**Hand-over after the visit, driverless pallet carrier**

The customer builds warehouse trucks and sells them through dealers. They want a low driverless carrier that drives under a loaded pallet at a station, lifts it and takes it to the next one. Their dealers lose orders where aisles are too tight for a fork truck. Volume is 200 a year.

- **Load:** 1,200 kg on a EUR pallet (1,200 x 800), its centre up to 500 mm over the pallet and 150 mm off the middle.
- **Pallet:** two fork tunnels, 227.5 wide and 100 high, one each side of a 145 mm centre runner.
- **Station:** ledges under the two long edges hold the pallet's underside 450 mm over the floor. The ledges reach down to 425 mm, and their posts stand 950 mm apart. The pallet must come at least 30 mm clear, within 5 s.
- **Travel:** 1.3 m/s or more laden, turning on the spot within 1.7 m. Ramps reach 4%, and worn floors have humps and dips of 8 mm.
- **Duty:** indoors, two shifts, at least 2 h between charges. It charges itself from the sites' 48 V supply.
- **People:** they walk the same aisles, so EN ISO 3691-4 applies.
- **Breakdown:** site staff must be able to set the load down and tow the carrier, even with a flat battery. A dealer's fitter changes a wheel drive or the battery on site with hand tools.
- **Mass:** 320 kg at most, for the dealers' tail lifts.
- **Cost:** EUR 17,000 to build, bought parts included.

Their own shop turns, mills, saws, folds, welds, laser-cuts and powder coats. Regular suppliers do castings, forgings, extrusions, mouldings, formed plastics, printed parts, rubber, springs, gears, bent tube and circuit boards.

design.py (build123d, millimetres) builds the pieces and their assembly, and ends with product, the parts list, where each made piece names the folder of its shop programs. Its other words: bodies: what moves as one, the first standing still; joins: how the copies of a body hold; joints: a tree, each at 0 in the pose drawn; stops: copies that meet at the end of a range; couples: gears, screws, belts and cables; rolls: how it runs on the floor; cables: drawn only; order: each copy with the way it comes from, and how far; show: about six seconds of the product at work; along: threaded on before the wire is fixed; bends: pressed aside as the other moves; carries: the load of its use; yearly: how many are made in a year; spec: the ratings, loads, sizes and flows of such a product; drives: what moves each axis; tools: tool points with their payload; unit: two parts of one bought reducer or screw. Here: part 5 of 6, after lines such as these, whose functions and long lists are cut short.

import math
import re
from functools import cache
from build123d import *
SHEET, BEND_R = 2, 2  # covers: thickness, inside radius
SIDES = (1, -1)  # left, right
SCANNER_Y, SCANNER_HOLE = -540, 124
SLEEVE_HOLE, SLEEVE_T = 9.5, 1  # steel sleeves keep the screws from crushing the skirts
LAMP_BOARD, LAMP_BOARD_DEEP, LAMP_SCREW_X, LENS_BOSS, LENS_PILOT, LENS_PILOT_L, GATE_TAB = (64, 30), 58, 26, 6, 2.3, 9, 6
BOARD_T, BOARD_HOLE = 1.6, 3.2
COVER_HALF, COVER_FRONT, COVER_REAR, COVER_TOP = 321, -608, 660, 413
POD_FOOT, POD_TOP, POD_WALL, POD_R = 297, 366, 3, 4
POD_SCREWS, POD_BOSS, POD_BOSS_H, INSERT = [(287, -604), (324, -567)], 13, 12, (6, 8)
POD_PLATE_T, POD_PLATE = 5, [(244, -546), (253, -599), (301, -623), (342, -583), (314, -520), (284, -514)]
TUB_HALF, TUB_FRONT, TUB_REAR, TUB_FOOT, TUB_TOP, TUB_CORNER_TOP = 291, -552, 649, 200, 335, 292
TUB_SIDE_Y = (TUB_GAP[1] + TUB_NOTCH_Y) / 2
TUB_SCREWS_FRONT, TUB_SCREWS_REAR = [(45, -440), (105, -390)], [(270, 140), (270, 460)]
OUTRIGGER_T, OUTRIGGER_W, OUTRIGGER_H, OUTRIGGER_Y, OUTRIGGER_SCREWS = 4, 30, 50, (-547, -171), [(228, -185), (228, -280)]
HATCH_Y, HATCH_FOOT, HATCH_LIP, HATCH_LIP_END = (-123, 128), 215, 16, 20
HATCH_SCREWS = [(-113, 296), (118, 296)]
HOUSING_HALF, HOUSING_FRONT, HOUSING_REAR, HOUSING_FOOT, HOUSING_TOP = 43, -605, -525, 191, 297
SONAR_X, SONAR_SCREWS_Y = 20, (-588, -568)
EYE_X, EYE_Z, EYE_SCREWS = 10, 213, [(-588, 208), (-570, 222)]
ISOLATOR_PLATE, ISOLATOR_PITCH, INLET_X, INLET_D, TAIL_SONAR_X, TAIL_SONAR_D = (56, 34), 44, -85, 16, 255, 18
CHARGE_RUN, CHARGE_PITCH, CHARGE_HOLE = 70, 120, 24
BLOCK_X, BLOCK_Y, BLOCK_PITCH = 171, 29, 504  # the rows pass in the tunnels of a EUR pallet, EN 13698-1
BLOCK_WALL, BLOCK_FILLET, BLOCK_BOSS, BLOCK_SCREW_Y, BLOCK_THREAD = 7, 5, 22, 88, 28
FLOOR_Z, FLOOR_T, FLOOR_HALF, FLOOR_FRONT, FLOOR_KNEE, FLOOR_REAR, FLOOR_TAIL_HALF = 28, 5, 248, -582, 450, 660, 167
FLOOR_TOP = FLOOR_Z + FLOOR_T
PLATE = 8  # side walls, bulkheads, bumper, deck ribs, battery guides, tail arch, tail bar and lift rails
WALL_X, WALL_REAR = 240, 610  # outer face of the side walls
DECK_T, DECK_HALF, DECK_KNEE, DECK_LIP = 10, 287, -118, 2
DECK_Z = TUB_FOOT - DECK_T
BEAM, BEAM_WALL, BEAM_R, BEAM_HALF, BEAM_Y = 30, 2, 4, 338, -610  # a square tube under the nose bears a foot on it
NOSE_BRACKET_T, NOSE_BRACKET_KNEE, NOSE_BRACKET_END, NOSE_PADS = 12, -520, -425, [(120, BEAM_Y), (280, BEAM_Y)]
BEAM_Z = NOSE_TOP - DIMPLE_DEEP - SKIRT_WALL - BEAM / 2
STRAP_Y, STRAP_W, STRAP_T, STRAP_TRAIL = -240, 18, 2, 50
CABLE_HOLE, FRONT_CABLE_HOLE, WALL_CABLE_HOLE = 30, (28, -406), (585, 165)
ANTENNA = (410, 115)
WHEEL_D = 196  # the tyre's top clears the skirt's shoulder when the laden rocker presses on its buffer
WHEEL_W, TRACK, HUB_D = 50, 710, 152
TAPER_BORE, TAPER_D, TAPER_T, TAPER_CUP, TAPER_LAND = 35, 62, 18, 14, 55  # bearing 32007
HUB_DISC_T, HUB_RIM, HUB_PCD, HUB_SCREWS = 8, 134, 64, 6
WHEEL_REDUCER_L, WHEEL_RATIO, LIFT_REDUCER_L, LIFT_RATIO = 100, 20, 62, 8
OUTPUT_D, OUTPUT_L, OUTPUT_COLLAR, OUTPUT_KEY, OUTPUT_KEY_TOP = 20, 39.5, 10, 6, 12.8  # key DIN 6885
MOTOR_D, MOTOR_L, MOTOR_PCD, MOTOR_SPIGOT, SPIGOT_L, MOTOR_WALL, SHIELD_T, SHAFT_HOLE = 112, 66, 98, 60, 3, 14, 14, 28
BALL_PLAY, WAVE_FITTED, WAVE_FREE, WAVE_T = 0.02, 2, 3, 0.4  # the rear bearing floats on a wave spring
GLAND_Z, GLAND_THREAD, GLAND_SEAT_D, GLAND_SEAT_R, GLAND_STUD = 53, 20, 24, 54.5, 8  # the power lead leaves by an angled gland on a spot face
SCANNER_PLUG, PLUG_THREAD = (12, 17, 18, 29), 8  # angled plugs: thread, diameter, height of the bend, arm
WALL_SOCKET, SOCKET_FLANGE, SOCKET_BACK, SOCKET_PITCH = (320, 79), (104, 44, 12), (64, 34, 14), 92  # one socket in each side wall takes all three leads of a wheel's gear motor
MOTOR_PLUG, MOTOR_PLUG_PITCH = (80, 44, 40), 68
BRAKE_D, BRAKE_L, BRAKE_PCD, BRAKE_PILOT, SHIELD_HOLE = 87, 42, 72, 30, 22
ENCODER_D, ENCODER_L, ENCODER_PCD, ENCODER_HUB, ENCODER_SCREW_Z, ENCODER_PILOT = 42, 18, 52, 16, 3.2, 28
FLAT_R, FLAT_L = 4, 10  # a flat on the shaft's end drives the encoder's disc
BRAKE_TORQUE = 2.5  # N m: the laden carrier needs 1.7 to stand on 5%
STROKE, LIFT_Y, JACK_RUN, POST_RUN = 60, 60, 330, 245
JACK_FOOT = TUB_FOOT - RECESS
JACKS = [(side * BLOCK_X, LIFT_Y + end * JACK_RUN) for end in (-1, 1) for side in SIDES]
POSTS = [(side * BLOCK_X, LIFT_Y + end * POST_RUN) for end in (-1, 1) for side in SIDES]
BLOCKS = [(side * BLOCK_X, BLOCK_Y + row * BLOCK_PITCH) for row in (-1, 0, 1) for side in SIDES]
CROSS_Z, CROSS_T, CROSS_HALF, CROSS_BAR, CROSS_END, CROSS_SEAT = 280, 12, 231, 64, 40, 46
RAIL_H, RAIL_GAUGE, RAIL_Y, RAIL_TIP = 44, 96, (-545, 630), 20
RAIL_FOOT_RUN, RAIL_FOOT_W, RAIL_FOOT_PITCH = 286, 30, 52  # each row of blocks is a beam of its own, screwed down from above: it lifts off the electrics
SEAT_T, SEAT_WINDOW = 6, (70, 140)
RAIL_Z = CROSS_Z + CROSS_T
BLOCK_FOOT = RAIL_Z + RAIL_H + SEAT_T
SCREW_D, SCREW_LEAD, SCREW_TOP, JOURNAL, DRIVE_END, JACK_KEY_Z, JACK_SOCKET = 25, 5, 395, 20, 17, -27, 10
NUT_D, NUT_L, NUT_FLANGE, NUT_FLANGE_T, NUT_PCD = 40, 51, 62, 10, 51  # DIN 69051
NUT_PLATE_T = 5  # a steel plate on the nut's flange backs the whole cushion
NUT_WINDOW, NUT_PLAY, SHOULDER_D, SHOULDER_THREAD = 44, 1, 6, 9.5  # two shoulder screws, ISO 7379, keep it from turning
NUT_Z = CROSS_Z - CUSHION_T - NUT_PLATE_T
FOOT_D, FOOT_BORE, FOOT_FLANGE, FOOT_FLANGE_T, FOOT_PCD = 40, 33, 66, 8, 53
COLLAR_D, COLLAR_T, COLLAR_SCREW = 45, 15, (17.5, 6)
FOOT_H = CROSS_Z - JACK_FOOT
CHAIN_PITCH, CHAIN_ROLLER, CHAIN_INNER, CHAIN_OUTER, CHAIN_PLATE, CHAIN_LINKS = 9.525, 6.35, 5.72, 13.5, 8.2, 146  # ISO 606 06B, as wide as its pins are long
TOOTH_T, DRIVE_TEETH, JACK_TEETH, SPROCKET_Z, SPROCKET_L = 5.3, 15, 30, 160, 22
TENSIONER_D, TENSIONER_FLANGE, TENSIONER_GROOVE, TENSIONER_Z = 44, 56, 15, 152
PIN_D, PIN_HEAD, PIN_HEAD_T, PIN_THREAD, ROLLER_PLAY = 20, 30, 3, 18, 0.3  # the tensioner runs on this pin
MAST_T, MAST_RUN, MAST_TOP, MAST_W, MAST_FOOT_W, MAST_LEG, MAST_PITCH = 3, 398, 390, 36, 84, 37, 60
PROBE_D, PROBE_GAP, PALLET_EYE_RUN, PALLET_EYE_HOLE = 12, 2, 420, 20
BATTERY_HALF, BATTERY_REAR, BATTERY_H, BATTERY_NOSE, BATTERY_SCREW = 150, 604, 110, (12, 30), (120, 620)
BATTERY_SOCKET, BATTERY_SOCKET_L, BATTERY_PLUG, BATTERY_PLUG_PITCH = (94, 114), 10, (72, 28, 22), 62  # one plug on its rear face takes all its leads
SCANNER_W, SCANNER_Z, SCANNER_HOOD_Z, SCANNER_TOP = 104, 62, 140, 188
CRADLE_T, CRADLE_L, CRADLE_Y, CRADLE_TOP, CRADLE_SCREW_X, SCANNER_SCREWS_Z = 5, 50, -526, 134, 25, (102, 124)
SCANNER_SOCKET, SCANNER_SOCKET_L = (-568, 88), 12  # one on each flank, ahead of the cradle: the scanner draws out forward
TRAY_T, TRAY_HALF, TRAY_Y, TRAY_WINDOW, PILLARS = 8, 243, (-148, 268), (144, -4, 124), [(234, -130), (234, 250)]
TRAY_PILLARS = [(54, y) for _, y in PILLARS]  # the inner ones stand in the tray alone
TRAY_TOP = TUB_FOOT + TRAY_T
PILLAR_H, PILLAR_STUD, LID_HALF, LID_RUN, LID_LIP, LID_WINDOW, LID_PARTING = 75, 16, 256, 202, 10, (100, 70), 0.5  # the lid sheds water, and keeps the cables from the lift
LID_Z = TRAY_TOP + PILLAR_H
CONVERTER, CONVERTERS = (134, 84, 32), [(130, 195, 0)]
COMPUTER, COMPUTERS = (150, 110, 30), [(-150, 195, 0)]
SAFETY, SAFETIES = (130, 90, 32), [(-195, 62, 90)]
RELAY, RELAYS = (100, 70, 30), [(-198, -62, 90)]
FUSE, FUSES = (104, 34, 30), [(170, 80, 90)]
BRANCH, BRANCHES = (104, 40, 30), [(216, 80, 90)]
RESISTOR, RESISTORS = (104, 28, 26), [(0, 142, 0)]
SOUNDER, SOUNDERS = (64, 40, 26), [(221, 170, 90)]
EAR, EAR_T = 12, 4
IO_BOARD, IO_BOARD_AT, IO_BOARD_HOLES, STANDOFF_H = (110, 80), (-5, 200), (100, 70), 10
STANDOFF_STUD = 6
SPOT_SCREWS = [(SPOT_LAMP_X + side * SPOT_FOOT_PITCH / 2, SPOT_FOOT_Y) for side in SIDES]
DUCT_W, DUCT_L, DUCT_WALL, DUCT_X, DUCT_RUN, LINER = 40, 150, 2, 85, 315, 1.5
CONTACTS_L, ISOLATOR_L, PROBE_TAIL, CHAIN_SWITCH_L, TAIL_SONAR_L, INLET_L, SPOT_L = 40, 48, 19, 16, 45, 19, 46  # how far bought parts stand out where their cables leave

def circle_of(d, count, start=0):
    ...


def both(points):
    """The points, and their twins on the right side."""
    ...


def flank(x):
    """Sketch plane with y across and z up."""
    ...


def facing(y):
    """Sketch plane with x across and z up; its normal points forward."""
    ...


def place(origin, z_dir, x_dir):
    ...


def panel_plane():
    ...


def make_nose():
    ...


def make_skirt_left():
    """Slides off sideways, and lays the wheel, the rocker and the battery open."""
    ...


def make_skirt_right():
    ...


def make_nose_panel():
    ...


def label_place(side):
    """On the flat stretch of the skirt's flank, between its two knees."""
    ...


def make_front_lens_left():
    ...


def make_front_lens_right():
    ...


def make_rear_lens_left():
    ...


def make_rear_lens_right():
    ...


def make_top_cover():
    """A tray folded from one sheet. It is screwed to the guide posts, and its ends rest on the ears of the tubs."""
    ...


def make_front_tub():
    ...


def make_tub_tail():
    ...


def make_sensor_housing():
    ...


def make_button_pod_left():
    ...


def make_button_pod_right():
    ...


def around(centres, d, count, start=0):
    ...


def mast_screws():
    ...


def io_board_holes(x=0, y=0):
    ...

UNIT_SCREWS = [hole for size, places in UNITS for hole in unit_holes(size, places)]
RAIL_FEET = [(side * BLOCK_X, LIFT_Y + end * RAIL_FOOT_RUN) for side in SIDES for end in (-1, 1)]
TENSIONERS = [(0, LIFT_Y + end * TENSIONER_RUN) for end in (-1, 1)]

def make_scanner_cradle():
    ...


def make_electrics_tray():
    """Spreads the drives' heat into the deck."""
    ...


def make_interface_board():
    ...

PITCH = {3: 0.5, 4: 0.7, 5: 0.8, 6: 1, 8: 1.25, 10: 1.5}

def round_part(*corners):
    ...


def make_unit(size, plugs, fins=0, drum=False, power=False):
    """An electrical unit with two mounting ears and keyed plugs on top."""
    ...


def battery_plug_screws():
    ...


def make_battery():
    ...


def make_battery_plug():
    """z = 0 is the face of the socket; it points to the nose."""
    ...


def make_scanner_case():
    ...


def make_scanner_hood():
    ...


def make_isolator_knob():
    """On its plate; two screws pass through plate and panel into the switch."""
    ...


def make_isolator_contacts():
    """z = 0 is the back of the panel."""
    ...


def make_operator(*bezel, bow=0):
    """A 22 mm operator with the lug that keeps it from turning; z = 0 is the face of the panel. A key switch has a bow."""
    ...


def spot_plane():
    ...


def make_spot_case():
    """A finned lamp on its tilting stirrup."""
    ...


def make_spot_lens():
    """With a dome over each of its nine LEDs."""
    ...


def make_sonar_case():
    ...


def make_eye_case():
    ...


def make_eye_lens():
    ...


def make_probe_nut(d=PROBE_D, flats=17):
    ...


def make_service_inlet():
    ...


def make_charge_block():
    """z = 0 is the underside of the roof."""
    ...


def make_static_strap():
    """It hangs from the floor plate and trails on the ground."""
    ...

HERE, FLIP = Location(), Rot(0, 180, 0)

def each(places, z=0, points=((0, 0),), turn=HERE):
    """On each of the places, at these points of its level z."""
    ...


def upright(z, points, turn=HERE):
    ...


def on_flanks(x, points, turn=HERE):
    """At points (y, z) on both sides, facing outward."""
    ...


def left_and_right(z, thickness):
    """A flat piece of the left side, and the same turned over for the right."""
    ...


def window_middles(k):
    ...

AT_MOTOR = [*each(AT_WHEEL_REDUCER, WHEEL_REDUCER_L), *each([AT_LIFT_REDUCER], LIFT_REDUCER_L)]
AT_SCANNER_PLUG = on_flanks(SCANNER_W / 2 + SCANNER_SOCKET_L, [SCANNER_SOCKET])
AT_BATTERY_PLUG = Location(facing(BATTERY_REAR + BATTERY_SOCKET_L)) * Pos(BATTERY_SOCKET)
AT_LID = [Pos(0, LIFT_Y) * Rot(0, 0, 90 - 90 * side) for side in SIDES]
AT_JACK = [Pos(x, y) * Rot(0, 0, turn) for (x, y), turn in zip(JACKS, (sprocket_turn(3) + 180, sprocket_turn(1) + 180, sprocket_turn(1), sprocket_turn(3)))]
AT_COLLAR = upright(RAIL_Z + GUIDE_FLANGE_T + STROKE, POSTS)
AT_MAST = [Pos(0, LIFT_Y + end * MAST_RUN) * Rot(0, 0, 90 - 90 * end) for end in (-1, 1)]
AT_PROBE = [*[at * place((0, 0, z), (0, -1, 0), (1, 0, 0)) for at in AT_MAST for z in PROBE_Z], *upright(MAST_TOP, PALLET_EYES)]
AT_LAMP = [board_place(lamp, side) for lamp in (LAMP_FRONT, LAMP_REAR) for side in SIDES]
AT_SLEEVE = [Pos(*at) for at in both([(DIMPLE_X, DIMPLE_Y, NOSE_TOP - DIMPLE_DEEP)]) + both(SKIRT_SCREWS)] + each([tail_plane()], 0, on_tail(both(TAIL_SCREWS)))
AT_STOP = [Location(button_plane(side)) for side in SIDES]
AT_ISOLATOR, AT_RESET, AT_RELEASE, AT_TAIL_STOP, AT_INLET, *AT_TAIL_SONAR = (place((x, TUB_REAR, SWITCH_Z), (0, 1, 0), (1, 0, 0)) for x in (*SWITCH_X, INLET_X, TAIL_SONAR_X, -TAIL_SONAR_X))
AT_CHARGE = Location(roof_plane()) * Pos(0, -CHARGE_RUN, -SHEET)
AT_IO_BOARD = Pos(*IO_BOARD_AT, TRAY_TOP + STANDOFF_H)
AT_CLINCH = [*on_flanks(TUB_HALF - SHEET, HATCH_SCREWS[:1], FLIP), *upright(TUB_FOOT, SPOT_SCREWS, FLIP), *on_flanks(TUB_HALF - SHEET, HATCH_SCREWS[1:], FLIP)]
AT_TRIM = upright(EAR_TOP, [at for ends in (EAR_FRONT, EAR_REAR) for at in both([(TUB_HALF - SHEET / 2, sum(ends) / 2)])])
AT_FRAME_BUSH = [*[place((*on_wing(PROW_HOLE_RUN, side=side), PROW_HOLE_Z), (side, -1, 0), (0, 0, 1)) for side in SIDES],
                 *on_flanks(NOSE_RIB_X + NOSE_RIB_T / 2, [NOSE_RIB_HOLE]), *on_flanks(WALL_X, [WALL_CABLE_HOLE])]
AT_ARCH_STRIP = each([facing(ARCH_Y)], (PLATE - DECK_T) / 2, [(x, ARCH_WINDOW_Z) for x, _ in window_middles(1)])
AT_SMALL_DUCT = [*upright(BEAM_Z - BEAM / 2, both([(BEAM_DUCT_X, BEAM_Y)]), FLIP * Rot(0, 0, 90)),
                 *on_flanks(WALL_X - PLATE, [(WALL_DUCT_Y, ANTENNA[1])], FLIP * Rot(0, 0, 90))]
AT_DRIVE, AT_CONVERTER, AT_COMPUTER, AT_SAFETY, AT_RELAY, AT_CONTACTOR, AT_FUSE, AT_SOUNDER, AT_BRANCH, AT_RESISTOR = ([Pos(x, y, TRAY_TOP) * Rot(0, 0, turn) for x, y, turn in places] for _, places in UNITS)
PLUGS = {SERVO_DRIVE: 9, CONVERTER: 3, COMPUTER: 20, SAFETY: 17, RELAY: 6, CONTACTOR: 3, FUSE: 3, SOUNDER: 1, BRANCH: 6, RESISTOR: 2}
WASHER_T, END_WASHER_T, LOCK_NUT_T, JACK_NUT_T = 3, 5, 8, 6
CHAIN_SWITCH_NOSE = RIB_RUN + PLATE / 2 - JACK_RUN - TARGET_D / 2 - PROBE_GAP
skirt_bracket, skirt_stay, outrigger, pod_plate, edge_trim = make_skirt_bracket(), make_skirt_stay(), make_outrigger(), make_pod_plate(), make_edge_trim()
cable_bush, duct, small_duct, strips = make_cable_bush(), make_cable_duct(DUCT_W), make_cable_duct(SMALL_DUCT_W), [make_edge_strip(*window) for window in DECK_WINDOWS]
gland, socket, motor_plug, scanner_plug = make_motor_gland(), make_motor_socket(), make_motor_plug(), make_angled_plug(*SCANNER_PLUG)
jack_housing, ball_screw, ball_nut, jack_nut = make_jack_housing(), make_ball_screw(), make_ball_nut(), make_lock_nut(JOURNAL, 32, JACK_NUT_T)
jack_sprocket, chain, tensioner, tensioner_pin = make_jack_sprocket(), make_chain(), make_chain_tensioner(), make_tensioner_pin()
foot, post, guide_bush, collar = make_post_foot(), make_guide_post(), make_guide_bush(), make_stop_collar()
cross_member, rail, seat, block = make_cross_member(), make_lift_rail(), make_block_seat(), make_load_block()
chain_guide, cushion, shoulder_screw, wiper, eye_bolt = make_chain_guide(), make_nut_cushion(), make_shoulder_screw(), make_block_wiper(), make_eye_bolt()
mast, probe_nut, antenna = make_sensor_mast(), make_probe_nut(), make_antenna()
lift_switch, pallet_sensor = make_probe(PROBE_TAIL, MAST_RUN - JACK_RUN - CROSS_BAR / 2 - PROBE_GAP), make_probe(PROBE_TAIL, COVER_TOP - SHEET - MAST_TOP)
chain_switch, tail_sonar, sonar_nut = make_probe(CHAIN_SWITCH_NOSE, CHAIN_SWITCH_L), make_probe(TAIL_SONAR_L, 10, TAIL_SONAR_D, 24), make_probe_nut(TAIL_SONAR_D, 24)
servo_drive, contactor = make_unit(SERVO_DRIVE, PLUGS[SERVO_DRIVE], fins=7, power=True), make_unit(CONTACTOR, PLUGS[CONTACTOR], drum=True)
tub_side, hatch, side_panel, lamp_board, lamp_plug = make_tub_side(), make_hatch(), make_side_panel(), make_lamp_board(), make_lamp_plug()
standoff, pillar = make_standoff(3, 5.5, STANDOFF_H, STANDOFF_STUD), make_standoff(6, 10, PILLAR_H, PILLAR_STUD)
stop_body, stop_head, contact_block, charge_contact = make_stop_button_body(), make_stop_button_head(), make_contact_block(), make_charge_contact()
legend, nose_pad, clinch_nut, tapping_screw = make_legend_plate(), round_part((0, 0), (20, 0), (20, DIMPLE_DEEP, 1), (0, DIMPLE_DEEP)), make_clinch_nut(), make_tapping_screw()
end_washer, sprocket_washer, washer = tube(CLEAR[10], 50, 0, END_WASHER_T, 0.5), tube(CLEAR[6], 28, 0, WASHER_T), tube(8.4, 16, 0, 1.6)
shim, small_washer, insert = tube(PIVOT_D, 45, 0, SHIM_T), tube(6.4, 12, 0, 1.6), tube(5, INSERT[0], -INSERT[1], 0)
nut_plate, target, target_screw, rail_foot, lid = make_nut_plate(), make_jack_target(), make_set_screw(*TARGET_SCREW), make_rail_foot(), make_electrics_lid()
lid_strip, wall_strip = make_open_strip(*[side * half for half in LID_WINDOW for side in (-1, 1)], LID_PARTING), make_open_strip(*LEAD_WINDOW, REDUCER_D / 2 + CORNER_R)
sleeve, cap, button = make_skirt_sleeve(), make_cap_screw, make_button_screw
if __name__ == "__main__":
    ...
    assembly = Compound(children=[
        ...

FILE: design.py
        *[at * tensioner for at in upright(TENSIONER_Z, TENSIONERS[:1]) + upright(DECK_Z - ROLLER_PLAY, TENSIONERS[1:], FLIP)],  # Chain tensioner
        *[at * tensioner_pin for at in upright(TENSIONER_Z, TENSIONERS)],  # Tensioner pin
        *[at * washer for at in upright(TUB_FOOT, TENSIONERS)],  # Tensioner washer
        *[at * cap(8, 25) for at in upright(TUB_FOOT + 1.6, TENSIONERS)],  # Tensioner screw
        *[at * foot for at in upright(JACK_FOOT, POSTS)],  # Post foot
        *[at * post for at in upright(JACK_FOOT, POSTS)],  # Guide post
        *[at * cap(6, 16) for at in upright(JACK_FOOT + FOOT_FLANGE_T, around(POSTS, FOOT_PCD, 4, 45))],  # Foot screw
        *[at * collar for at in AT_COLLAR],  # Stop collar
        *[at * place((*COLLAR_SCREW, COLLAR_T / 2), (0, 1, 0), (1, 0, 0)) * cap(6, 16) for at in AT_COLLAR],  # Collar screw
        *[at * ball_nut for at in upright(NUT_Z, JACKS)],  # Ball nut
        *[at * nut_plate for at in upright(NUT_Z, JACKS)],  # Nut plate
        *[at * cushion for at in upright(NUT_Z + NUT_PLATE_T, JACKS)],  # Nut cushion
        *[at * shoulder_screw for at in upright(NUT_Z, around(JACKS, NUT_PCD, 2))],  # Nut screw
        *[at * guide_bush for at in upright(RAIL_Z, POSTS)],  # Guide bush
        *[Pos(0, LIFT_Y + end * JACK_RUN, CROSS_Z) * Rot(0, 0, 90 + 90 * end) * cross_member for end in (-1, 1)],  # Cross member
        *[at * rail for at in each([flank(side * BLOCK_X + (edge * RAIL_GAUGE - PLATE) / 2) for side in SIDES for edge in SIDES], 0, [(0, RAIL_Z)])],  # Lift rail
        *[at * rail_foot for at in upright(RAIL_Z, RAIL_FEET)],  # Rail foot
        *[at * cap(8, 20) for at in upright(RAIL_Z + PLATE, around(RAIL_FEET, RAIL_FOOT_PITCH, 2))],  # Rail screw
        *[at * seat for at in upright(BLOCK_FOOT - SEAT_T, BLOCKS)],  # Block seat
        *[at * block for at in upright(BLOCK_FOOT, BLOCKS)],  # Load block
        *[at * cap(10, 25) for at in upright(BLOCK_FOOT - SEAT_T, around(BLOCKS, 2 * BLOCK_SCREW_Y, 2, 90), FLIP)],  # Block screw
        *[at * mast for at in AT_MAST],  # Sensor mast
        *[at * cap(5, 10) for at in upright(TUB_FOOT + MAST_T, mast_screws())],  # Mast screw
        *[at * lift_switch for at in AT_PROBE[:4]],  # Lift switch
        *[at * pallet_sensor for at in AT_PROBE[4:]],  # Pallet sensor
        *[at * probe_nut for at in each(AT_PROBE, -MAST_T, turn=FLIP)],  # Sensor nut
        HERE * make_battery(),  # Battery-1
        *[at * small_washer for at in upright(FLOOR_TOP + EAR_T, both([BATTERY_SCREW]))],  # Battery washer
        *[at * cap(6, 12) for at in upright(FLOOR_TOP + EAR_T + 1.6, both([BATTERY_SCREW]))],  # Battery screw
        AT_BATTERY_PLUG * make_battery_plug(),  # Battery plug-1
        *[at * cap(4, 30) for at in each([AT_BATTERY_PLUG], -BATTERY_PLUG[2], circle_of(BATTERY_PLUG_PITCH, 2), FLIP)],  # Plug screw
        *[at * cable_bush for at in AT_FRAME_BUSH + upright(TUB_FOOT + SHEET, both([FRONT_CABLE_HOLE]))],  # Cable bush
        *[at * strips[0] for at in upright(DECK_Z, window_middles(0))],  # Long edge strip
        *[at * strips[1] for at in upright(DECK_Z, window_middles(1)) + AT_ARCH_STRIP],  # Short edge strip
        *[at * duct for end in (-1, 1) for at in upright(TUB_FOOT, both([(DUCT_X, LIFT_Y + end * DUCT_RUN)]))],  # Cable duct
        *[at * small_duct for at in AT_SMALL_DUCT],  # Small duct
        Pos(0, CRADLE_Y) * make_scanner_cradle(),  # Scanner cradle-1
        Pos(0, SCANNER_Y) * make_scanner_case(),  # Scanner-1
        Pos(0, SCANNER_Y) * make_scanner_hood(),  # Scanner hood-1
        *[at * scanner_plug for at in AT_SCANNER_PLUG],  # Scanner plug
        *[at * cap(5, 12) for at in on_flanks(SCANNER_W / 2 + CRADLE_T, [(CRADLE_Y, z) for z in SCANNER_SCREWS_Z])],  # Scanner screw
        *[at * button(5, 12) for at in upright(FLOOR_Z, both([(CRADLE_SCREW_X, CRADLE_Y)]), FLIP)],  # Cradle screw
        Pos(0, 0, TUB_FOOT) * make_electrics_tray(),  # Electrics tray-1
        *[at * pillar for at in upright(TRAY_TOP, both(PILLARS + TRAY_PILLARS))],  # Pillar
        *[at * lid for at in AT_LID],  # Electrics lid
        *[at * lid_strip for at in each(AT_LID, LID_Z + SHEET + 1 - DECK_T)],  # Lid edge strip
        *[at * wall_strip for at in each([flank(side * (WALL_X - PLATE / 2) - DECK_T / 2) for side in SIDES])],  # Wall edge strip
        *[at * button(6, 12) for at in upright(LID_Z + SHEET, both(PILLARS + TRAY_PILLARS))],  # Lid screw
        *[at * servo_drive for at in AT_DRIVE],  # Servo drive
        AT_CONVERTER[0] * make_unit(CONVERTER, PLUGS[CONVERTER], fins=10),  # Converter-1
        AT_COMPUTER[0] * make_unit(COMPUTER, PLUGS[COMPUTER], fins=12),  # Vehicle computer-1
        AT_SAFETY[0] * make_unit(SAFETY, PLUGS[SAFETY]),  # Safety controller-1
        AT_RELAY[0] * make_unit(RELAY, PLUGS[RELAY]),  # Brake relay-1
        *[at * contactor for at in AT_CONTACTOR],  # Contactor
        AT_FUSE[0] * make_unit(FUSE, PLUGS[FUSE]),  # Fuse-1
        AT_SOUNDER[0] * make_unit(SOUNDER, PLUGS[SOUNDER]),  # Sounder-1
        AT_BRANCH[0] * make_unit(BRANCH, PLUGS[BRANCH]),  # Branch fuses-1
        AT_RESISTOR[0] * make_unit(RESISTOR, PLUGS[RESISTOR], fins=6),  # Lowering resistor-1
        *[at * cap(4, 10) for at in upright(TRAY_TOP + EAR_T, UNIT_SCREWS)],  # Unit screw
        *[at * standoff for at in upright(TRAY_TOP, io_board_holes(*IO_BOARD_AT))],  # Standoff
        AT_IO_BOARD * make_interface_board(),  # Interface board-1
        *[at * cap(3, 6) for at in each([AT_IO_BOARD], BOARD_T, io_board_holes())],  # Board screw
        *[at * antenna for at in on_flanks(WALL_X, [ANTENNA])],  # Antenna
        HERE * make_static_strap(),  # Static strap-1
        Pos(0, STRAP_Y, FLOOR_Z - STRAP_T) * FLIP * button(5, 8),  # Strap screw-1
        *[at * nose_pad for at in upright(BEAM_Z + BEAM / 2, both(NOSE_PADS))],  # Nose pad
        HERE * make_nose(),  # Nose-1
        Location(panel_plane()) * make_nose_panel(),  # Nose panel-1
        HERE * make_skirt_left(),  # Skirt left-1
        HERE * make_skirt_right(),  # Skirt right-1
        *[label_place(side) * side_panel for side in SIDES],  # Side panel
        *[at * sleeve for at in AT_SLEEVE],  # Skirt sleeve
        *[at * button(6, 12) for at in each(AT_SLEEVE, SLEEVE_T)],  # Skirt screw
        HERE * make_front_lens_left(),  # Front lens left-1
        HERE * make_front_lens_right(),  # Front lens right-1
        HERE * make_rear_lens_left(),  # Rear lens left-1
        HERE * make_rear_lens_right(),  # Rear lens right-1
        *[at * lamp_board for at in AT_LAMP],  # Lamp board
        *[at * lamp_plug for at in AT_LAMP],  # Lamp plug
        *[at * tapping_screw for at in each(AT_LAMP, 0, both([(LAMP_SCREW_X, 0)]), FLIP)],  # Lamp screw
        HERE * make_front_tub(),  # Front tub-1
        *[Pos(0, sum(OUTRIGGER_Y) / 2) * Rot(0, 0, 90 - 90 * side) * outrigger for side in SIDES],  # Outrigger
        *[at * button(5, 12) for at in upright(TUB_FOOT + SHEET + OUTRIGGER_T, both(OUTRIGGER_SCREWS))],  # Outrigger screw
        *[at * pod_plate for at in left_and_right(TUB_CORNER_TOP, POD_PLATE_T)],  # Pod plate
        HERE * make_tub_tail(),  # Tub tail-1
        *[Pos(0, TUB_SIDE_Y) * Rot(0, 0, 90 - 90 * side) * tub_side for side in SIDES],  # Tub side
        *[at * clinch_nut for at in AT_CLINCH],  # Clinch nut
        *[at * button(5, 10) for at in upright(TUB_FOOT + SHEET, both(TUB_SCREWS_FRONT) + both(TUB_SCREWS_REAR))],  # Tub screw
        *[Pos(side * TUB_HALF, sum(HATCH_Y) / 2) * Rot(0, 0, 90 - 90 * side) * hatch for side in SIDES],  # Hatch
        *[at * button(5, 8) for at in on_flanks(TUB_HALF + SHEET, HATCH_SCREWS)],  # Hatch screw
        HERE * make_sensor_housing(),  # Sensor housing-1
        HERE * make_sonar_case(),  # Ultrasonic sensor-1
        Location(facing(HOUSING_FRONT + 4)) * Pos(SONAR_X, HOUSING_TOP + 21) * round_part((0, 0), (24, 0), (24, 1.5, 0.5), (0, 1.5)),  # Ultrasonic face-1
        *[at * button(4, 10) for at in upright(HOUSING_TOP - SHEET, [(SONAR_X, y) for y in SONAR_SCREWS_Y], FLIP)],  # Ultrasonic screw
        HERE * make_eye_case(),  # Light sensor-1
        Location(facing(HOUSING_FRONT + 5)) * Pos(EYE_X, EYE_Z) * make_eye_lens(),  # Light sensor lens-1
        *[at * button(3, 8) for at in each([flank(HOUSING_HALF)], 0, EYE_SCREWS)],  # Light sensor screw
        HERE * make_spot_case(),  # Spot lamp-1
        Location(spot_plane()) * make_spot_lens(),  # Spot lens-1
        *[at * button(5, 8) for at in upright(TUB_FOOT + SHEET + 3, SPOT_SCREWS)],  # Spot screw
        HERE * make_button_pod_left(),  # Button pod left-1
        HERE * make_button_pod_right(),  # Button pod right-1
        *[at * insert for at in upright(POD_FOOT, both(POD_SCREWS), FLIP)],  # Pod insert
        *[at * button(5, 12) for at in upright(TUB_CORNER_TOP, both(POD_SCREWS), FLIP)],  # Pod screw
        *[at * legend for at in AT_STOP],  # Legend plate
        *[at * stop_body for at in AT_STOP],  # Stop button
        *[at * stop_head for at in AT_STOP],  # Stop button head
        AT_ISOLATOR * make_isolator_knob(),  # Isolator-1
        AT_ISOLATOR * Pos(0, 0, -SHEET) * make_isolator_contacts(),  # Isolator contacts-1
        *[at * button(4, 12) for at in each([AT_ISOLATOR], WASHER_T, circle_of(ISOLATOR_PITCH, 2))],  # Isolator screw
        AT_RESET * make_operator((29.5, 0), (29.5, 8, 1), (23, 8), (23, 10, 1), (0, 10)),  # Reset button-1

        AT_RELEASE * make_operator((29.5, 0), (29.5, 8, 1), (0, 8), bow=22),  # Release switch-1
        AT_TAIL_STOP * make_operator((35, 0), (35, 3, 1), (20, 3), (20, 12), (0, 12)),  # Tail stop button-1
        AT_TAIL_STOP * round_part((0, 12), (30, 12, 1), (30, 22, 3), (0, 24)),  # Tail stop head-1
        *[at * contact_block for at in each(AT_STOP, -POD_WALL) + each([AT_RESET, AT_RELEASE, AT_TAIL_STOP], -SHEET)],  # Contact block
        AT_INLET * make_service_inlet(),  # Service inlet-1
        AT_INLET * Pos(0, 0, -SHEET) * FLIP * make_probe_nut(INLET_D, 19),  # Inlet nut-1
        *[at * tail_sonar for at in AT_TAIL_SONAR],  # Tail sensor
        *[at * sonar_nut for at in each(AT_TAIL_SONAR, -SHEET, turn=FLIP)],  # Tail sensor nut
        AT_CHARGE * make_charge_block(),  # Charge block-1
        *[at * charge_contact for at in each([AT_CHARGE], 0, both([(CHARGE_PITCH / 4, 0)]))],  # Charge contact
        *[at * button(5, 10) for at in each([AT_CHARGE], SHEET, both([(CHARGE_PITCH / 2, 0)]))],  # Charge screw
        *[at * edge_trim for at in AT_TRIM],  # Edge trim
        HERE * make_top_cover(),  # Top cover-1
        *[at * wiper for at in upright(COVER_TOP - SHEET, BLOCKS)],  # Block wiper
        *[at * button(6, 12) for at in upright(COVER_TOP, POSTS)],  # Cover screw
    ])


# ================================================================ product
def copies(name, first, last=None):
    return [f"{name}-{k}" for k in range(first, (last or first) + 1)]


def share(k, counts):
    """The copies that fall to the k-th of several like groups, from how many of each piece a group has."""
    return [copy for name, count in counts.items() for copy in copies(name, k * count + 1, (k + 1) * count)]


def made(material, finish, *names, **more):
    return {name: {"folder": name.lower().replace(" ", "_"), "material": material, "finish": finish, **more} for name in names}


def unit(bought, *parts):
    """The parts of one bought unit: name, material, finish, grams, and its threads."""
    return {name: {"bought": bought, "material": material, "finish": finish, "grams": grams, **({"threads": threads} if threads else {})} for name, material, finish, grams, *threads in parts}


def thread(d, start, end, male=False, pitch=None):
    return {"male": male, "d": d, "pitch": pitch or PITCH[d], "from": list(start), "to": list(end)}


def tapped(d, points, z0, z1, **more):
    return [thread(d, (x, y, z0), (x, y, z1), **more) for x, y in points]


def reducer(name, length, ratio, shaft, grams, *threads):
    return unit(f"planetary reducer, size 90, {ratio}:1, {shaft}",
                (f"{name} case", "aluminium", "blackened steel", grams[0], *tapped(6, circle_of(MOTOR_PCD, 4, 45), length, length - 16)),
                (f"{name} output", "steel", "steel", grams[1], *threads),
                (f"{name} input", "steel", "steel", grams[2]))


AXIS = [(0, 0)]
ORANGE, CHARCOAL, FRAME_BLACK, BLACK = "#e8641e plastic", "#3a3d42 paint", "#222326 paint", "black plastic"
PLATE_STEEL = "structural steel S355"
SCREWS = {  # all machine screws but those of the covers are set with medium thread-locker
    "ISO4762 M3x6": ["Board screw"], "ISO4762 M3x8": ["Encoder screw"], "ISO4762 M4x10": ["Unit screw"], "ISO4762 M4x16": ["Motor plug screw"], "ISO4762 M4x30": ["Plug screw"], "ISO4762 M4x50": ["Brake screw"],
    "ISO4762 M5x10": ["Mast screw"], "ISO4762 M5x12": ["Scanner screw"], "ISO4762 M5x20": ["Socket screw"], "ISO4762 M6x12": ["Battery screw", "Beam screw"],
    "ISO4762 M6x16": ["Keeper screw", "Jack screw", "Foot screw", "Sprocket screw", "Collar screw"], "ISO4762 M6x90": ["Tie screw"],
    "ISO4762 M8x16": ["Wheel screw", "Castor screw"], "ISO4762 M8x20": ["Carrier screw", "Reducer screw", "Rail screw"], "ISO4762 M8x25": ["Tensioner screw"], "ISO10642 M8x25": ["Deck screw"],
    "ISO4762 M10x25": ["Axle screw", "Block screw"], "ISO7380 M3x8": ["Light sensor screw"], "ISO7380 M4x10": ["Ultrasonic screw"], "ISO7380 M4x12": ["Isolator screw"],
    "ISO7380 M5x8": ["Strap screw", "Hatch screw", "Spot screw"], "ISO7380 M5x10": ["Tub screw", "Charge screw"], "ISO7380 M5x12": ["Cradle screw", "Outrigger screw", "Pod screw"],
    "ISO7380 M5x45": ["Chain guide screw"], "ISO7380 M6x12": ["Skirt screw", "Cover screw", "Lid screw"], "ISO4026 M3x4": ["Encoder set screw"], "TAPPING 2.9x9.5": ["Lamp screw"],
    "ISO7380 M6x16": ["Guard screw"], "ISO10642 M8x20": ["Sill screw"], "ISO4026 M5x8": ["Target screw"], "STANDOFF M6x12": ["Guard standoff"],
    "CLINCH M5": ["Clinch nut"], "INSERT M5x8": ["Pod insert"], "ISO7089 M6": ["Battery washer"], "ISO7089 M8": ["Tensioner washer"]}
PIECES = {
    **made(PLATE_STEEL, FRAME_BLACK, "Floor plate", "Side wall", "Prow", "Bulkhead", "Deck", "Rear castor pad", "Stop pin", "Skirt bracket", "Skirt stay", "Tail arch", "Tail bar", "Nose bracket", "Bumper",
           "Rocker arm", "Rocker pad", "Rocker boss", "Cross member", "Lift rail", "Block seat", "Deck lug", "Deck rib", "Battery guide", "Nose rib", "Nose beam",
           "Beam lug", "Rail foot", "Sill post", "Sill", "Tail post", "Tail guard"),
    **made("mild steel S235", "zinc steel", "Keeper", "Sensor mast", "Scanner cradle", "Nut plate", "Jack target"),
    **made("steel C45", "blackened steel", "Wheel carrier", "Wheel axle", "Jack housing", "Post foot", "Tensioner pin"),
    **made("steel C45", "steel", "Motor shaft"),
    **made("steel C45", "chrome", "Rocker axle"),
    **made("hardened shaft steel", "chrome", "Guide post"),
    **made("aluminium 6061-T6", "aluminium", "Wheel hub", "Motor housing", "Motor shield", "Electrics tray"),
    **made("acetal (POM)", "white plastic", "Chain tensioner", "Chain guide"),
    **made("aluminium 5052-H32", "aluminium", "Electrics lid"),
    **made("rubber NBR", "black rubber", "Nut cushion"),
    **made("aluminium A356", CHARCOAL, "Load block"),
    **made(PLATE_STEEL, CHARCOAL, "Top cover", "Outrigger", "Pod plate"),
    **made("steel DC01", CHARCOAL, "Front tub", "Tub tail", "Tub side", "Hatch", "Sensor housing"),
    **made("PA12", CHARCOAL, "Button pod left", "Button pod right"),
    **made("ABS", ORANGE, "Nose", "Skirt left", "Skirt right"),
    **made("ABS", BLACK, "Nose panel", "Side panel"),
    **made("PC", "#3cf08c plastic", "Front lens left", "Front lens right", "Rear lens left", "Rear lens right"),
    **made("FR4", "green plastic", "Interface board", "Lamp board"),
    **{name: {"bought": size} for size, names in SCREWS.items() for name in names},
    **unit("shaft end washer 11 x 50 x 5", ("Axle washer", "steel", "zinc steel", 73)),
    **unit("shim ring DIN 988 35 x 45 x 1", ("Rocker shim", "steel", "steel", 5)),
    **unit("polyurethane buffer sleeve 25 x 35 x 28, 92 Shore A", ("Stop buffer", "polyurethane", "#59636e plastic", 16)),
    **unit("forged lifting eye with a stud M10 x 17, 230 kg", ("Eye bolt", "steel", "zinc steel", 93, *tapped(10, AXIS, 0, -17, male=True))),
    **unit("shoulder screw 6 x 25, M5, ISO 7379, 12.9", ("Nut screw", "steel", "blackened steel", 9, *tapped(5, AXIS, -2.4, -SHOULDER_THREAD, male=True))),
    **unit("shaft end washer 6.6 x 28 x 3", ("Sprocket washer", "steel", "zinc steel", 14)),
    **unit("flanged spacer sleeve 6.4 x 9 x 3.5", ("Skirt sleeve", "steel", "blackened steel", 2)),
    **unit("flanged composite bush 35 x 39 x 26", ("Rocker bush", "steel", "bronze", 55)),
    **unit("taper roller bearing 32007, 35 x 62 x 18", ("Wheel bearing cup", "steel", "steel", 75), ("Wheel bearing cone", "steel", "steel", 150)),
    **unit("rotary shaft seal 45 x 62 x 7", ("Shaft seal", "rubber NBR", "black rubber", 16)),
    **unit("self-locking shaft nut M35 x 1.5", ("Wheel lock nut", "steel", "blackened steel", 62, *tapped(TAPER_BORE, AXIS, 0, LOCK_NUT_T, pitch=1.5))),
    **unit("self-locking shaft nut M20 x 1", ("Jack lock nut", "steel", "blackened steel", 19, *tapped(JOURNAL, AXIS, 0, JACK_NUT_T, pitch=1))),
    **unit(f"polyurethane tyre {WHEEL_D} x {WHEEL_W}, bonded on a 152 hub, 93 Shore A, 700 kg", ("Tyre", "polyurethane", "#59636e plastic", 1100)),
    **unit("sealing plug 26", ("Hub cap", "PA6", BLACK, 5)),
    **unit("twin-wheel swivel castor 80, plate 108 x 86, trail 45, 600 kg", ("Castor plate", "steel", "zinc steel", 500), ("Castor fork", "steel", "zinc steel", 650), ("Castor wheels", "polyurethane", "#59636e plastic", 1250)),
    **unit("sprung twin-wheel swivel castor 80, plate 108 x 86, trail 45, 115 high, 10 of travel at 600 N/mm, 800 kg",
           ("Sprung castor plate", "steel", "zinc steel", 500), ("Sprung castor fork", "steel", "zinc steel", 680), ("Sprung castor link", "steel", "zinc steel", 250),
           ("Castor spring", "rubber", "#c8872a plastic", 35), ("Sprung castor wheels", "polyurethane", "#59636e plastic", 1250)),
    **reducer("Wheel reducer", WHEEL_REDUCER_L, WHEEL_RATIO, "splined shaft 6 x 21 x 25", (2100, 1510, 150)),
    **reducer("Lift reducer", LIFT_REDUCER_L, LIFT_RATIO, "keyed shaft 20", (1600, 800, 120), *tapped(6, AXIS, -OUTPUT_L, 18 - OUTPUT_L)),
    **unit("frameless brushless motor 85 x 23, bore 51, 48 V 750 W, 2.4 N m", ("Stator", "steel", "steel", 330), ("Stator winding", "copper", "copper", 55), ("Magnet rotor", "steel", "nickel", 130)),
    **unit("sealed ball bearing 6003, 17 x 35 x 10", ("Motor bearing inner", "steel", "steel", 18), ("Motor bearing outer", "steel", "steel", 21)),
    "Wave spring": {"bought": f"wave spring for 35 mm bearings, {WAVE_T} thick, {WAVE_FREE} high when free", "material": "spring steel", "finish": "blackened steel", "grams": 1, "flexible": True},
    **unit("parallel key DIN 6885 A 5 x 5 x 16", ("Shaft key", "steel", "steel", 3), ("Jack key", "steel", "steel", 3)),
    **unit("angled cable gland M20 x 1.5 with screen contact, for cable of 9 to 13", ("Motor gland", "brass", "nickel", 75, *tapped(GLAND_THREAD, AXIS, 0, -GLAND_STUD, male=True, pitch=1.5))),
    **unit("sealed hybrid panel socket, keyed, 3 poles of 70 A and 12 screened signal poles", ("Motor socket", "aluminium", "grey paint", 150, *tapped(4, circle_of(MOTOR_PLUG_PITCH, 2), SOCKET_FLANGE[2], 0))),
    **unit("sealed hybrid plug in a hood with three cable grips, keyed, 3 poles of 70 A and 12 screened signal poles", ("Motor plug", "aluminium", "grey paint", 210)),
    **unit("angled plug M12 with coupling nut, 8 poles", ("Scanner plug", "PA6", BLACK, 23, *tapped(SCANNER_PLUG[0], AXIS, -PLUG_THREAD, 0, pitch=1))),
    **unit(f"spring-applied brake with cover ring, size 06 with a reduced spring set, {BRAKE_TORQUE} N m, 24 V 20 W, bore 14", ("Brake", "steel", "zinc steel", 950, *tapped(3, circle_of(ENCODER_PCD, 2, 90), BRAKE_L, BRAKE_L - 9)), ("Brake disc", "aluminium", "dark grey plastic", 70)),
    **unit("two-channel safety encoder, 5 V, bore 10 with a flat", ("Encoder", "aluminium", BLACK, 60), ("Encoder disc", "aluminium", "aluminium", 10, thread(3, (ENCODER_HUB / 2, 0, ENCODER_SCREW_Z), (FLAT_R, 0, ENCODER_SCREW_Z)))),
    **unit("sealed angular contact ball bearings 7204-2RS, matched pair, 20 x 47 x 28", ("Jack bearing outer", "steel", "steel", 120), ("Jack bearing inner", "steel", "steel", 100)),
    **unit("ball screw and nut 25 x 5 with wipers, ends machined, flange tapped, 16.9 kN",
           ("Ball screw", "steel", "steel", 740, *tapped(JOURNAL, AXIS, SPROCKET_Z + SPROCKET_L - JACK_FOOT, 1, male=True, pitch=1), *tapped(6, AXIS, SPROCKET_Z + 0.5 - JACK_FOOT, SPROCKET_Z + 18.5 - JACK_FOOT)),
           ("Ball nut", "steel", "steel", 380, *tapped(5, circle_of(NUT_PCD, 2), 0, -NUT_FLANGE_T))),
    **unit(f"sprocket 06B-1, {JACK_TEETH} teeth, bore 17 with keyway", ("Jack sprocket", "steel", "blackened steel", 430)),
    **unit(f"double sprocket for two 06B-1 chains, {DRIVE_TEETH} teeth, bore 20 with keyway", ("Drive sprocket", "steel", "blackened steel", 190)),
    **unit(f"roller chain 06B-1, {CHAIN_LINKS} pitches, riveted endless, with sintered bushes that need no oil", ("Chain", "steel", "steel", 570)),
    **unit("flanged bush 25.3 x 32 x 20, self-lubricating", ("Guide bush", "bronze", "bronze", 58)),
    **unit("clamping collar 25 x 45 x 15", ("Stop collar", "steel", "blackened steel", 118, thread(6, (COLLAR_SCREW[0], -0.8, COLLAR_T / 2), (COLLAR_SCREW[0], 1 - COLLAR_T, COLLAR_T / 2)))),
    **unit("inductive proximity switch M12, 24 V", ("Lift switch", "brass", "nickel", 30, *tapped(PROBE_D, AXIS, 0, -18, male=True, pitch=1))),
    **unit("inductive proximity switch M12, short, range 4, 24 V", ("Chain switch", "brass", "nickel", 25, *tapped(PROBE_D, AXIS, 0, -CHAIN_SWITCH_NOSE, male=True, pitch=1))),
    **unit("safety ultrasonic sensor M18, wide beam, 24 V 1 W", ("Tail sensor", "PBT-GF30", BLACK, 40, *tapped(TAIL_SONAR_D, AXIS, 0, -TAIL_SONAR_L, male=True, pitch=1))),
    **unit("sensor nut M18 x 1", ("Tail sensor nut", "PA6", BLACK, 2, *tapped(TAIL_SONAR_D, AXIS, 0, 4, pitch=1))),
    **unit("optical proximity sensor M12, 24 V", ("Pallet sensor", "brass", "nickel", 25, *tapped(PROBE_D, AXIS, 0, -18, male=True, pitch=1))),
    **unit("sensor nut M12 x 1", ("Sensor nut", "brass", "nickel", 4, *tapped(PROBE_D, AXIS, 0, 4, pitch=1))),
    **unit("lithium-ion battery pack in a steel case, 48 V 40 Ah, 60 A, with management, protection, thermistors, fuse and a switched charging port",
           ("Battery", "steel", "#2d4f7c paint", 21000, *[thread(4, (x, BATTERY_REAR + BATTERY_SOCKET_L, z), (x, BATTERY_REAR, z)) for x, z in battery_plug_screws()])),
    **unit("keyed battery plug, touch-proof, four poles of 48 V 80 A and CAN", ("Battery plug", "PA6", "grey plastic", 120)),
    **unit("safety laser scanner 270 degrees, 24 V 7 W",
           ("Scanner", "aluminium", BLACK, 950, *[thread(5, (side * SCANNER_W / 2, CRADLE_Y - SCANNER_Y, z), (side * (SCANNER_W / 2 - 10), CRADLE_Y - SCANNER_Y, z)) for side in SIDES for z in SCANNER_SCREWS_Z],
            *[thread(SCANNER_PLUG[0], *[(side * (SCANNER_W / 2 + run), SCANNER_SOCKET[0] - SCANNER_Y, SCANNER_SOCKET[1]) for run in (0, SCANNER_SOCKET_L)], male=True, pitch=1) for side in SIDES]),
           ("Scanner hood", "PC", BLACK, 200)),
    **unit("servo drive 48 V, 25 A, 60 A peak, with power plugs of 70 A, inrush limiter, brake output and safe torque off", ("Servo drive", "aluminium", "blackened steel", 450)),
    **unit("DC converter 48 V to 24 V, 10 A", ("Converter", "aluminium", "aluminium", 520)),
    **unit("vehicle computer with CAN and radio, 24 V 20 W", ("Vehicle computer", "aluminium", "dark grey paint", 800)),
    **unit("safety controller with safe speed and direction inputs for two encoders, 24 V 5 W", ("Safety controller", "PC", "yellow plastic", 380)),
    **unit("brake relay unit, two separate circuits (wheels, lift) of two force-guided relays in series, 24 V 2 W", ("Brake relay", "PC", "yellow plastic", 210)),
    **unit("DC contactor 48 V 100 A with mirror contact, coil 24 V 4 W", ("Contactor", "PA6", BLACK, 330)),
    **unit("fuse block with fuses of 50 A and 10 A", ("Fuse", "PA6", BLACK, 140)),
    **unit("24 V distribution block with blade fuses of 2, 3, 3, 4 and 4 A, and diodes for a second supply", ("Branch fuses", "PA6", BLACK, 110)),
    **unit("dynamic braking unit, 3 x 1 ohm 100 W, with a relay that is closed without current, coil 24 V 1 W", ("Lowering resistor", "aluminium", "aluminium", 150)),
    **unit("warning sounder 24 V 1 W", ("Sounder", "ABS", BLACK, 45)),
    **unit("hexagon standoff M3 x 10, male and female", ("Standoff", "brass", "nickel", 2, *tapped(3, AXIS, 0, -STANDOFF_STUD, male=True), *tapped(3, AXIS, STANDOFF_H, STANDOFF_H - 8))),
    **unit("radio antenna, M10 stud", ("Antenna", "ABS", BLACK, 40, *tapped(10, AXIS, 0, -PLATE - 4, male=True))),
    **unit("hexagon pillar M6 x 75, male and female", ("Pillar", "steel", "zinc steel", 52, *tapped(6, AXIS, 0, -PILLAR_STUD, male=True), *tapped(6, AXIS, PILLAR_H, PILLAR_H - 14))),
    **unit("rubber sleeve grommet for a 30 hole, bore 27, 12 long", ("Cable bush", "rubber EPDM", "black rubber", 3)),
    **unit("self-adhesive edge strip 10 wide, 350 long", ("Long edge strip", "PVC", BLACK, 7)),
    **unit("self-adhesive edge strip 10 wide, 330 long", ("Lid edge strip", "PVC", BLACK, 7)),
    **unit("self-adhesive edge strip 10 wide, 225 long", ("Short edge strip", "PVC", BLACK, 5)),
    **unit("self-adhesive edge strip 10 wide, 175 long", ("Wall edge strip", "PVC", BLACK, 4)),
    **unit("self-adhesive slotted cable duct 40 x 40 with its lid, 150 long", ("Cable duct", "PVC", "grey plastic", 60)),
    **unit("self-adhesive slotted cable duct 16 x 16 with its lid, 150 long", ("Small duct", "PVC", "grey plastic", 20)),
    **unit("clip-on edge trim for 2 mm sheet, 56 long", ("Edge trim", "rubber EPDM", "black rubber", 4)),
    **unit("latching plug with its surface-mounted header, 3 poles", ("Lamp plug", "PA6", "white plastic", 2)),
    **unit("antistatic strap", ("Static strap", "rubber", "black rubber", 9)),
    **unit("self-adhesive rubber pad 20 x 6", ("Nose pad", "rubber", "black rubber", 2)),
    **unit("self-adhesive rubber pad 20 x 10", ("Sill pad", "rubber", "black rubber", 4)),
    "Block wiper": {"bought": "self-adhesive flexible strip brush, back 6 x 6, nylon bristles 0.1 x 13.5, 710 long", "material": "PA6", "finish": BLACK, "grams": 28, "flexible": True},
    **unit("ultrasonic sensor, 24 V 1 W", ("Ultrasonic sensor", "PBT-GF30", "#2fa596 plastic", 85, *tapped(4, [(SONAR_X, y) for y in SONAR_SCREWS_Y], HOUSING_TOP, HOUSING_TOP + 9)), ("Ultrasonic face", "PBT-GF30", "white plastic", 2)),
    **unit("red-light distance sensor, 24 V 1 W", ("Light sensor", "ABS", BLACK, 55, *[thread(3, (HOUSING_HALF - SHEET, y, z), (HOUSING_HALF - SHEET - 9, y, z)) for y, z in EYE_SCREWS]), ("Light sensor lens", "acrylic", "#e01818 plastic", 1)),
    **unit("blue LED spot lamp, 24 V 6 W", ("Spot lamp", "aluminium", "black paint", 480), ("Spot lens", "PC", "#3c78ff plastic", 25)),
    **unit("yellow legend plate 60, for a 22 mm stop button", ("Legend plate", "PC", "#e6cd1e plastic", 3)),
    **unit("emergency stop button 22 mm, twist release", ("Stop button", "PA6", BLACK, 20, *tapped(22, AXIS, 0, -14, male=True, pitch=1.5)), ("Stop button head", "PA6", "#d42a2a plastic", 15)),
    **unit("emergency stop button 22 mm with a yellow collar and a low head, twist release",
           ("Tail stop button", "PA6", "#e6cd1e plastic", 18, *tapped(22, AXIS, 0, -13, male=True, pitch=1.5)), ("Tail stop head", "PA6", "#d42a2a plastic", 8)),
    **unit("push button 22 mm", ("Reset button", "PA6", "#2a5ad4 plastic", 15, *tapped(22, AXIS, 0, -13, male=True, pitch=1.5))),
    **unit("key selector 22 mm, three positions, springing back from both sides", ("Release switch", "zinc", "nickel", 45, *tapped(22, AXIS, 0, -13, male=True, pitch=1.5))),
    **unit("panel socket M12, 24 V 4 A", ("Service inlet", "brass", "nickel", 21, *tapped(INLET_D, AXIS, 0, -INLET_L, male=True, pitch=1.5))),
    **unit("panel nut M16 x 1.5", ("Inlet nut", "brass", "nickel", 3, *tapped(INLET_D, AXIS, 0, 4, pitch=1.5))),
    **unit("contact block with fixing ring, two contacts, 24 V 6 A", ("Contact block", "PA6", "grey plastic", 28, *tapped(22, AXIS, 0, -12, pitch=1.5))),
    **unit("lockable rotary handle on a plate 56 x 34", ("Isolator", "PA6", "#d42a2a plastic", 25)),
    **unit("isolating switch 48 V 63 A, two-screw panel mounting", ("Isolator contacts", "PA6", "grey plastic", 110, *tapped(4, circle_of(ISOLATOR_PITCH, 2), 0, -13))),
    **unit("charging contact plate, two poles, 48 V 40 A, with brass inserts", ("Charge block", "PA6", BLACK, 110, *tapped(5, both([(CHARGE_PITCH / 2, 0)]), 0, -10)), ("Charge contact", "copper", "copper", 60)),
}

HANDS = ("left", "right")
AXES = (*HANDS, "lift")
CORNERS = [f"{end} {hand}" for end in ("front", "rear") for hand in HANDS]
MOTOR_FIXED = {"Motor housing": 1, "Motor shield": 1, "Stator": 1, "Stator winding": 2, "Motor bearing outer": 2, "Wave spring": 1, "Motor gland": 1, "Tie screw": 4, "Brake": 1, "Brake screw": 3, "Encoder": 1, "Encoder screw": 2, "Reducer screw": 4}
MOTOR_TURNING = {"Motor shaft": 1, "Magnet rotor": 1, "Motor bearing inner": 2, "Shaft key": 2, "Brake disc": 1, "Encoder disc": 1, "Encoder set screw": 1}
ROCKER = {"Rocker arm": 1, "Rocker pad": 1, "Rocker boss": 1, "Rocker bush": 2, "Wheel carrier": 1, "Carrier screw": 4, "Wheel bearing cup": 2, "Shaft seal": 1, "Wheel reducer case": 1, "Castor plate": 1, "Castor screw": 4, **MOTOR_FIXED}
WHEEL = {"Wheel axle": 1, "Wheel bearing cone": 2, "Wheel lock nut": 1, "Wheel hub": 1, "Tyre": 1, "Wheel screw": HUB_SCREWS, "Hub cap": 1, "Wheel reducer output": 1}
JACK = {"Ball screw": 1, "Jack target": 1, "Target screw": 1, "Jack key": 1, "Jack bearing inner": 1, "Jack lock nut": 1, "Jack sprocket": 1, "Sprocket washer": 1, "Sprocket screw": 1}
LIFT = {"Cross member": 2, "Lift rail": 4, "Rail foot": 4, "Rail screw": 8, "Block seat": 6, "Load block": 6, "Block screw": 12, "Ball nut": 4, "Nut plate": 4, "Nut cushion": 4, "Nut screw": 8, "Guide bush": 4}
REDUCERS = [("Wheel reducer", 1), ("Wheel reducer", 2), ("Lift reducer", 1)]
LENSES = [f"{corner.capitalize().replace(' ', ' lens ')}-1" for corner in CORNERS]
SKIRTS = [f"Skirt {hand}-1" for hand in HANDS]
CASTOR_WHEELS = [*copies("Castor wheels", 1, 2), *copies("Sprung castor wheels", 1, 2)]
X, Y, Z = Vector(1, 0, 0), Vector(0, 1, 0), Vector(0, 0, 1)


def numbers(vector):
    return [round(v, 4) for v in Vector(vector)]


def way_of(at, way=Z):
    return (at * Pos(way)).position - at.position


def hinge(name, on, at, axis, **more):
    return {"name": name, "type": "hinge", "on": on, "moves": name, "at": numbers(at), "axis": numbers(axis), **more}


def joined(how, first, others):
    return [[other, first, how] for other in others]


def put(names, way=None, travel=0):
    return {"put": [names] if isinstance(names, str) else names, **({"from": numbers(way), "travel": travel} if way else {})}


def built(name, way, travel, *steps):
    """A group that is built aside, and then put in as one."""
    return [{"group": name, "steps": list(steps)}, put("@" + name, way, travel)]


def from_both_sides(name, count, travel, first=0):
    return [put(copies(name, first + k * count + 1, first + (k + 1) * count), X * side, travel) for k, side in enumerate(SIDES)]


def gear_motor_steps(k, travel):
    """A servo motor on its reducer, with brake and encoder."""
    tail, out, axis, n = way_of(AT_MOTOR[k]), way_of(AT_MOTOR[k], X), AXES[k], k + 1
    name, number = REDUCERS[k]
    rings = [[f"Motor bearing {ring}-{2 * k + end}" for ring in ("inner", "outer")] for end in (1, 2)]
    rotor = built(f"{axis} rotor", tail, 100, put(f"Motor shaft-{n}"), put(f"Magnet rotor-{n}", tail, 115), put(rings[0], -tail, 45), put(rings[1], tail, 75), put(share(k, {"Shaft key": 2}), out, 10))
    motor = built(f"{axis} motor", tail, 40, put(f"Motor housing-{n}"), put(share(k, {"Stator": 1, "Stator winding": 2}), tail, 60), *rotor, put(f"Wave spring-{n}", tail, 65), put(f"Motor gland-{n}", out, 15), put(f"Motor shield-{n}", tail, 75))
    return [*built(f"{axis} gear motor", tail, travel, put([f"{name} {part}-{number}" for part in ("case", "output", "input")]), *motor, put(share(k, {"Tie screw": 4}), tail, 95),
                   put(share(k, {"Brake": 1, "Brake disc": 1}), tail, 60), put(share(k, {"Brake screw": 3}), tail, 55),
                   put(share(k, {"Encoder": 1, "Encoder disc": 1}), tail, 15), put(share(k, {"Encoder screw": 2}), tail, 20), put(f"Encoder set screw-{n}", out, 50)),
            put(share(k, {"Reducer screw": 4}), tail, 25)]


def castor_steps(k):
    parts = {"Castor plate": 1, "Castor fork": 1, "Castor wheels": 1} if k < 2 else {**{f"Sprung castor {part}": 1 for part in ("plate", "fork", "link", "wheels")}, "Castor spring": 1}
    return [put(share(k % 2, parts), -Z, 40), put(share(k, {"Castor screw": 4}), -Z, 20)]


def rocker_steps(k):
    out, hand, n = X * SIDES[k], HANDS[k], k + 1
    bearings = [[f"Wheel bearing {ring}-{2 * k + end}" for ring in ("cup", "cone")] for end in (1, 2)]
    wheel_end = built(f"{hand} wheel end", out, 20, put(f"Wheel carrier-{n}"), put(bearings[0], -out, 40), put(bearings[1], out, 35), put(f"Shaft seal-{n}", out, 15),
                      put(f"Wheel axle-{n}", out, 75), put(f"Wheel lock nut-{n}", -out, 20))
    wheel = built(f"{hand} wheel", out, 45, put(f"Wheel hub-{n}"), put(f"Tyre-{n}", out, WHEEL_W + 5))
    return built(f"{hand} rocker", out, 320, put(f"Rocker arm-{n}"), put(f"Rocker pad-{n}", Z, 30), put(f"Rocker boss-{n}", out, 50),
                 put(f"Rocker bush-{2 * k + 1}", -out, 30), put(f"Rocker bush-{2 * k + 2}", out, 30), *wheel_end, put(share(k, {"Carrier screw": 4}), out, 25),
                 *gear_motor_steps(k, 60), *wheel, put(share(k, {"Wheel screw": HUB_SCREWS}), out, 20), put(f"Hub cap-{n}", out, 15), *castor_steps(k))


def jack_steps(k):
    n = k + 1
    return [*built(f"{CORNERS[k]} jack", Z, 50, put(f"Jack housing-{n}"), put(share(k, {"Jack bearing outer": 1, "Jack bearing inner": 1}), -Z, 35),
                   *built(f"{CORNERS[k]} screw", Z, 80, put(share(k, {"Ball screw": 1, "Ball nut": 1})), put(f"Jack target-{n}", -Z, 95), put(f"Target screw-{n}", way_of(AT_JACK[k], X), 25)),
                   put(f"Jack lock nut-{n}", -Z, 45), put(f"Jack key-{n}", way_of(AT_JACK[k], X), 10)),
            *built(f"{CORNERS[k]} post", Z, 20, put(f"Post foot-{n}"), put(f"Guide post-{n}", Z, FOOT_H + 10))]


def mast_steps(k):
    sensors = ((2 * k, f"Lift switch-{2 * k + 1}"), (2 * k + 1, f"Lift switch-{2 * k + 2}"), (k + 4, f"Pallet sensor-{k + 1}"))
    steps = [step for n, sensor in sensors[::-1] for way in [way_of(AT_PROBE[n])] for step in (put(sensor, way, 25), put(f"Sensor nut-{n + 1}", -way, 20))]
    return built(f"mast {k + 1}", Z, 20, put(f"Sensor mast-{k + 1}"), *steps)


def placed(name, places, travel, first=0):
    """Each copy comes in along its own axis."""
    return [put(f"{name}-{first + k + 1}", way_of(at), travel) for k, at in enumerate(places)]
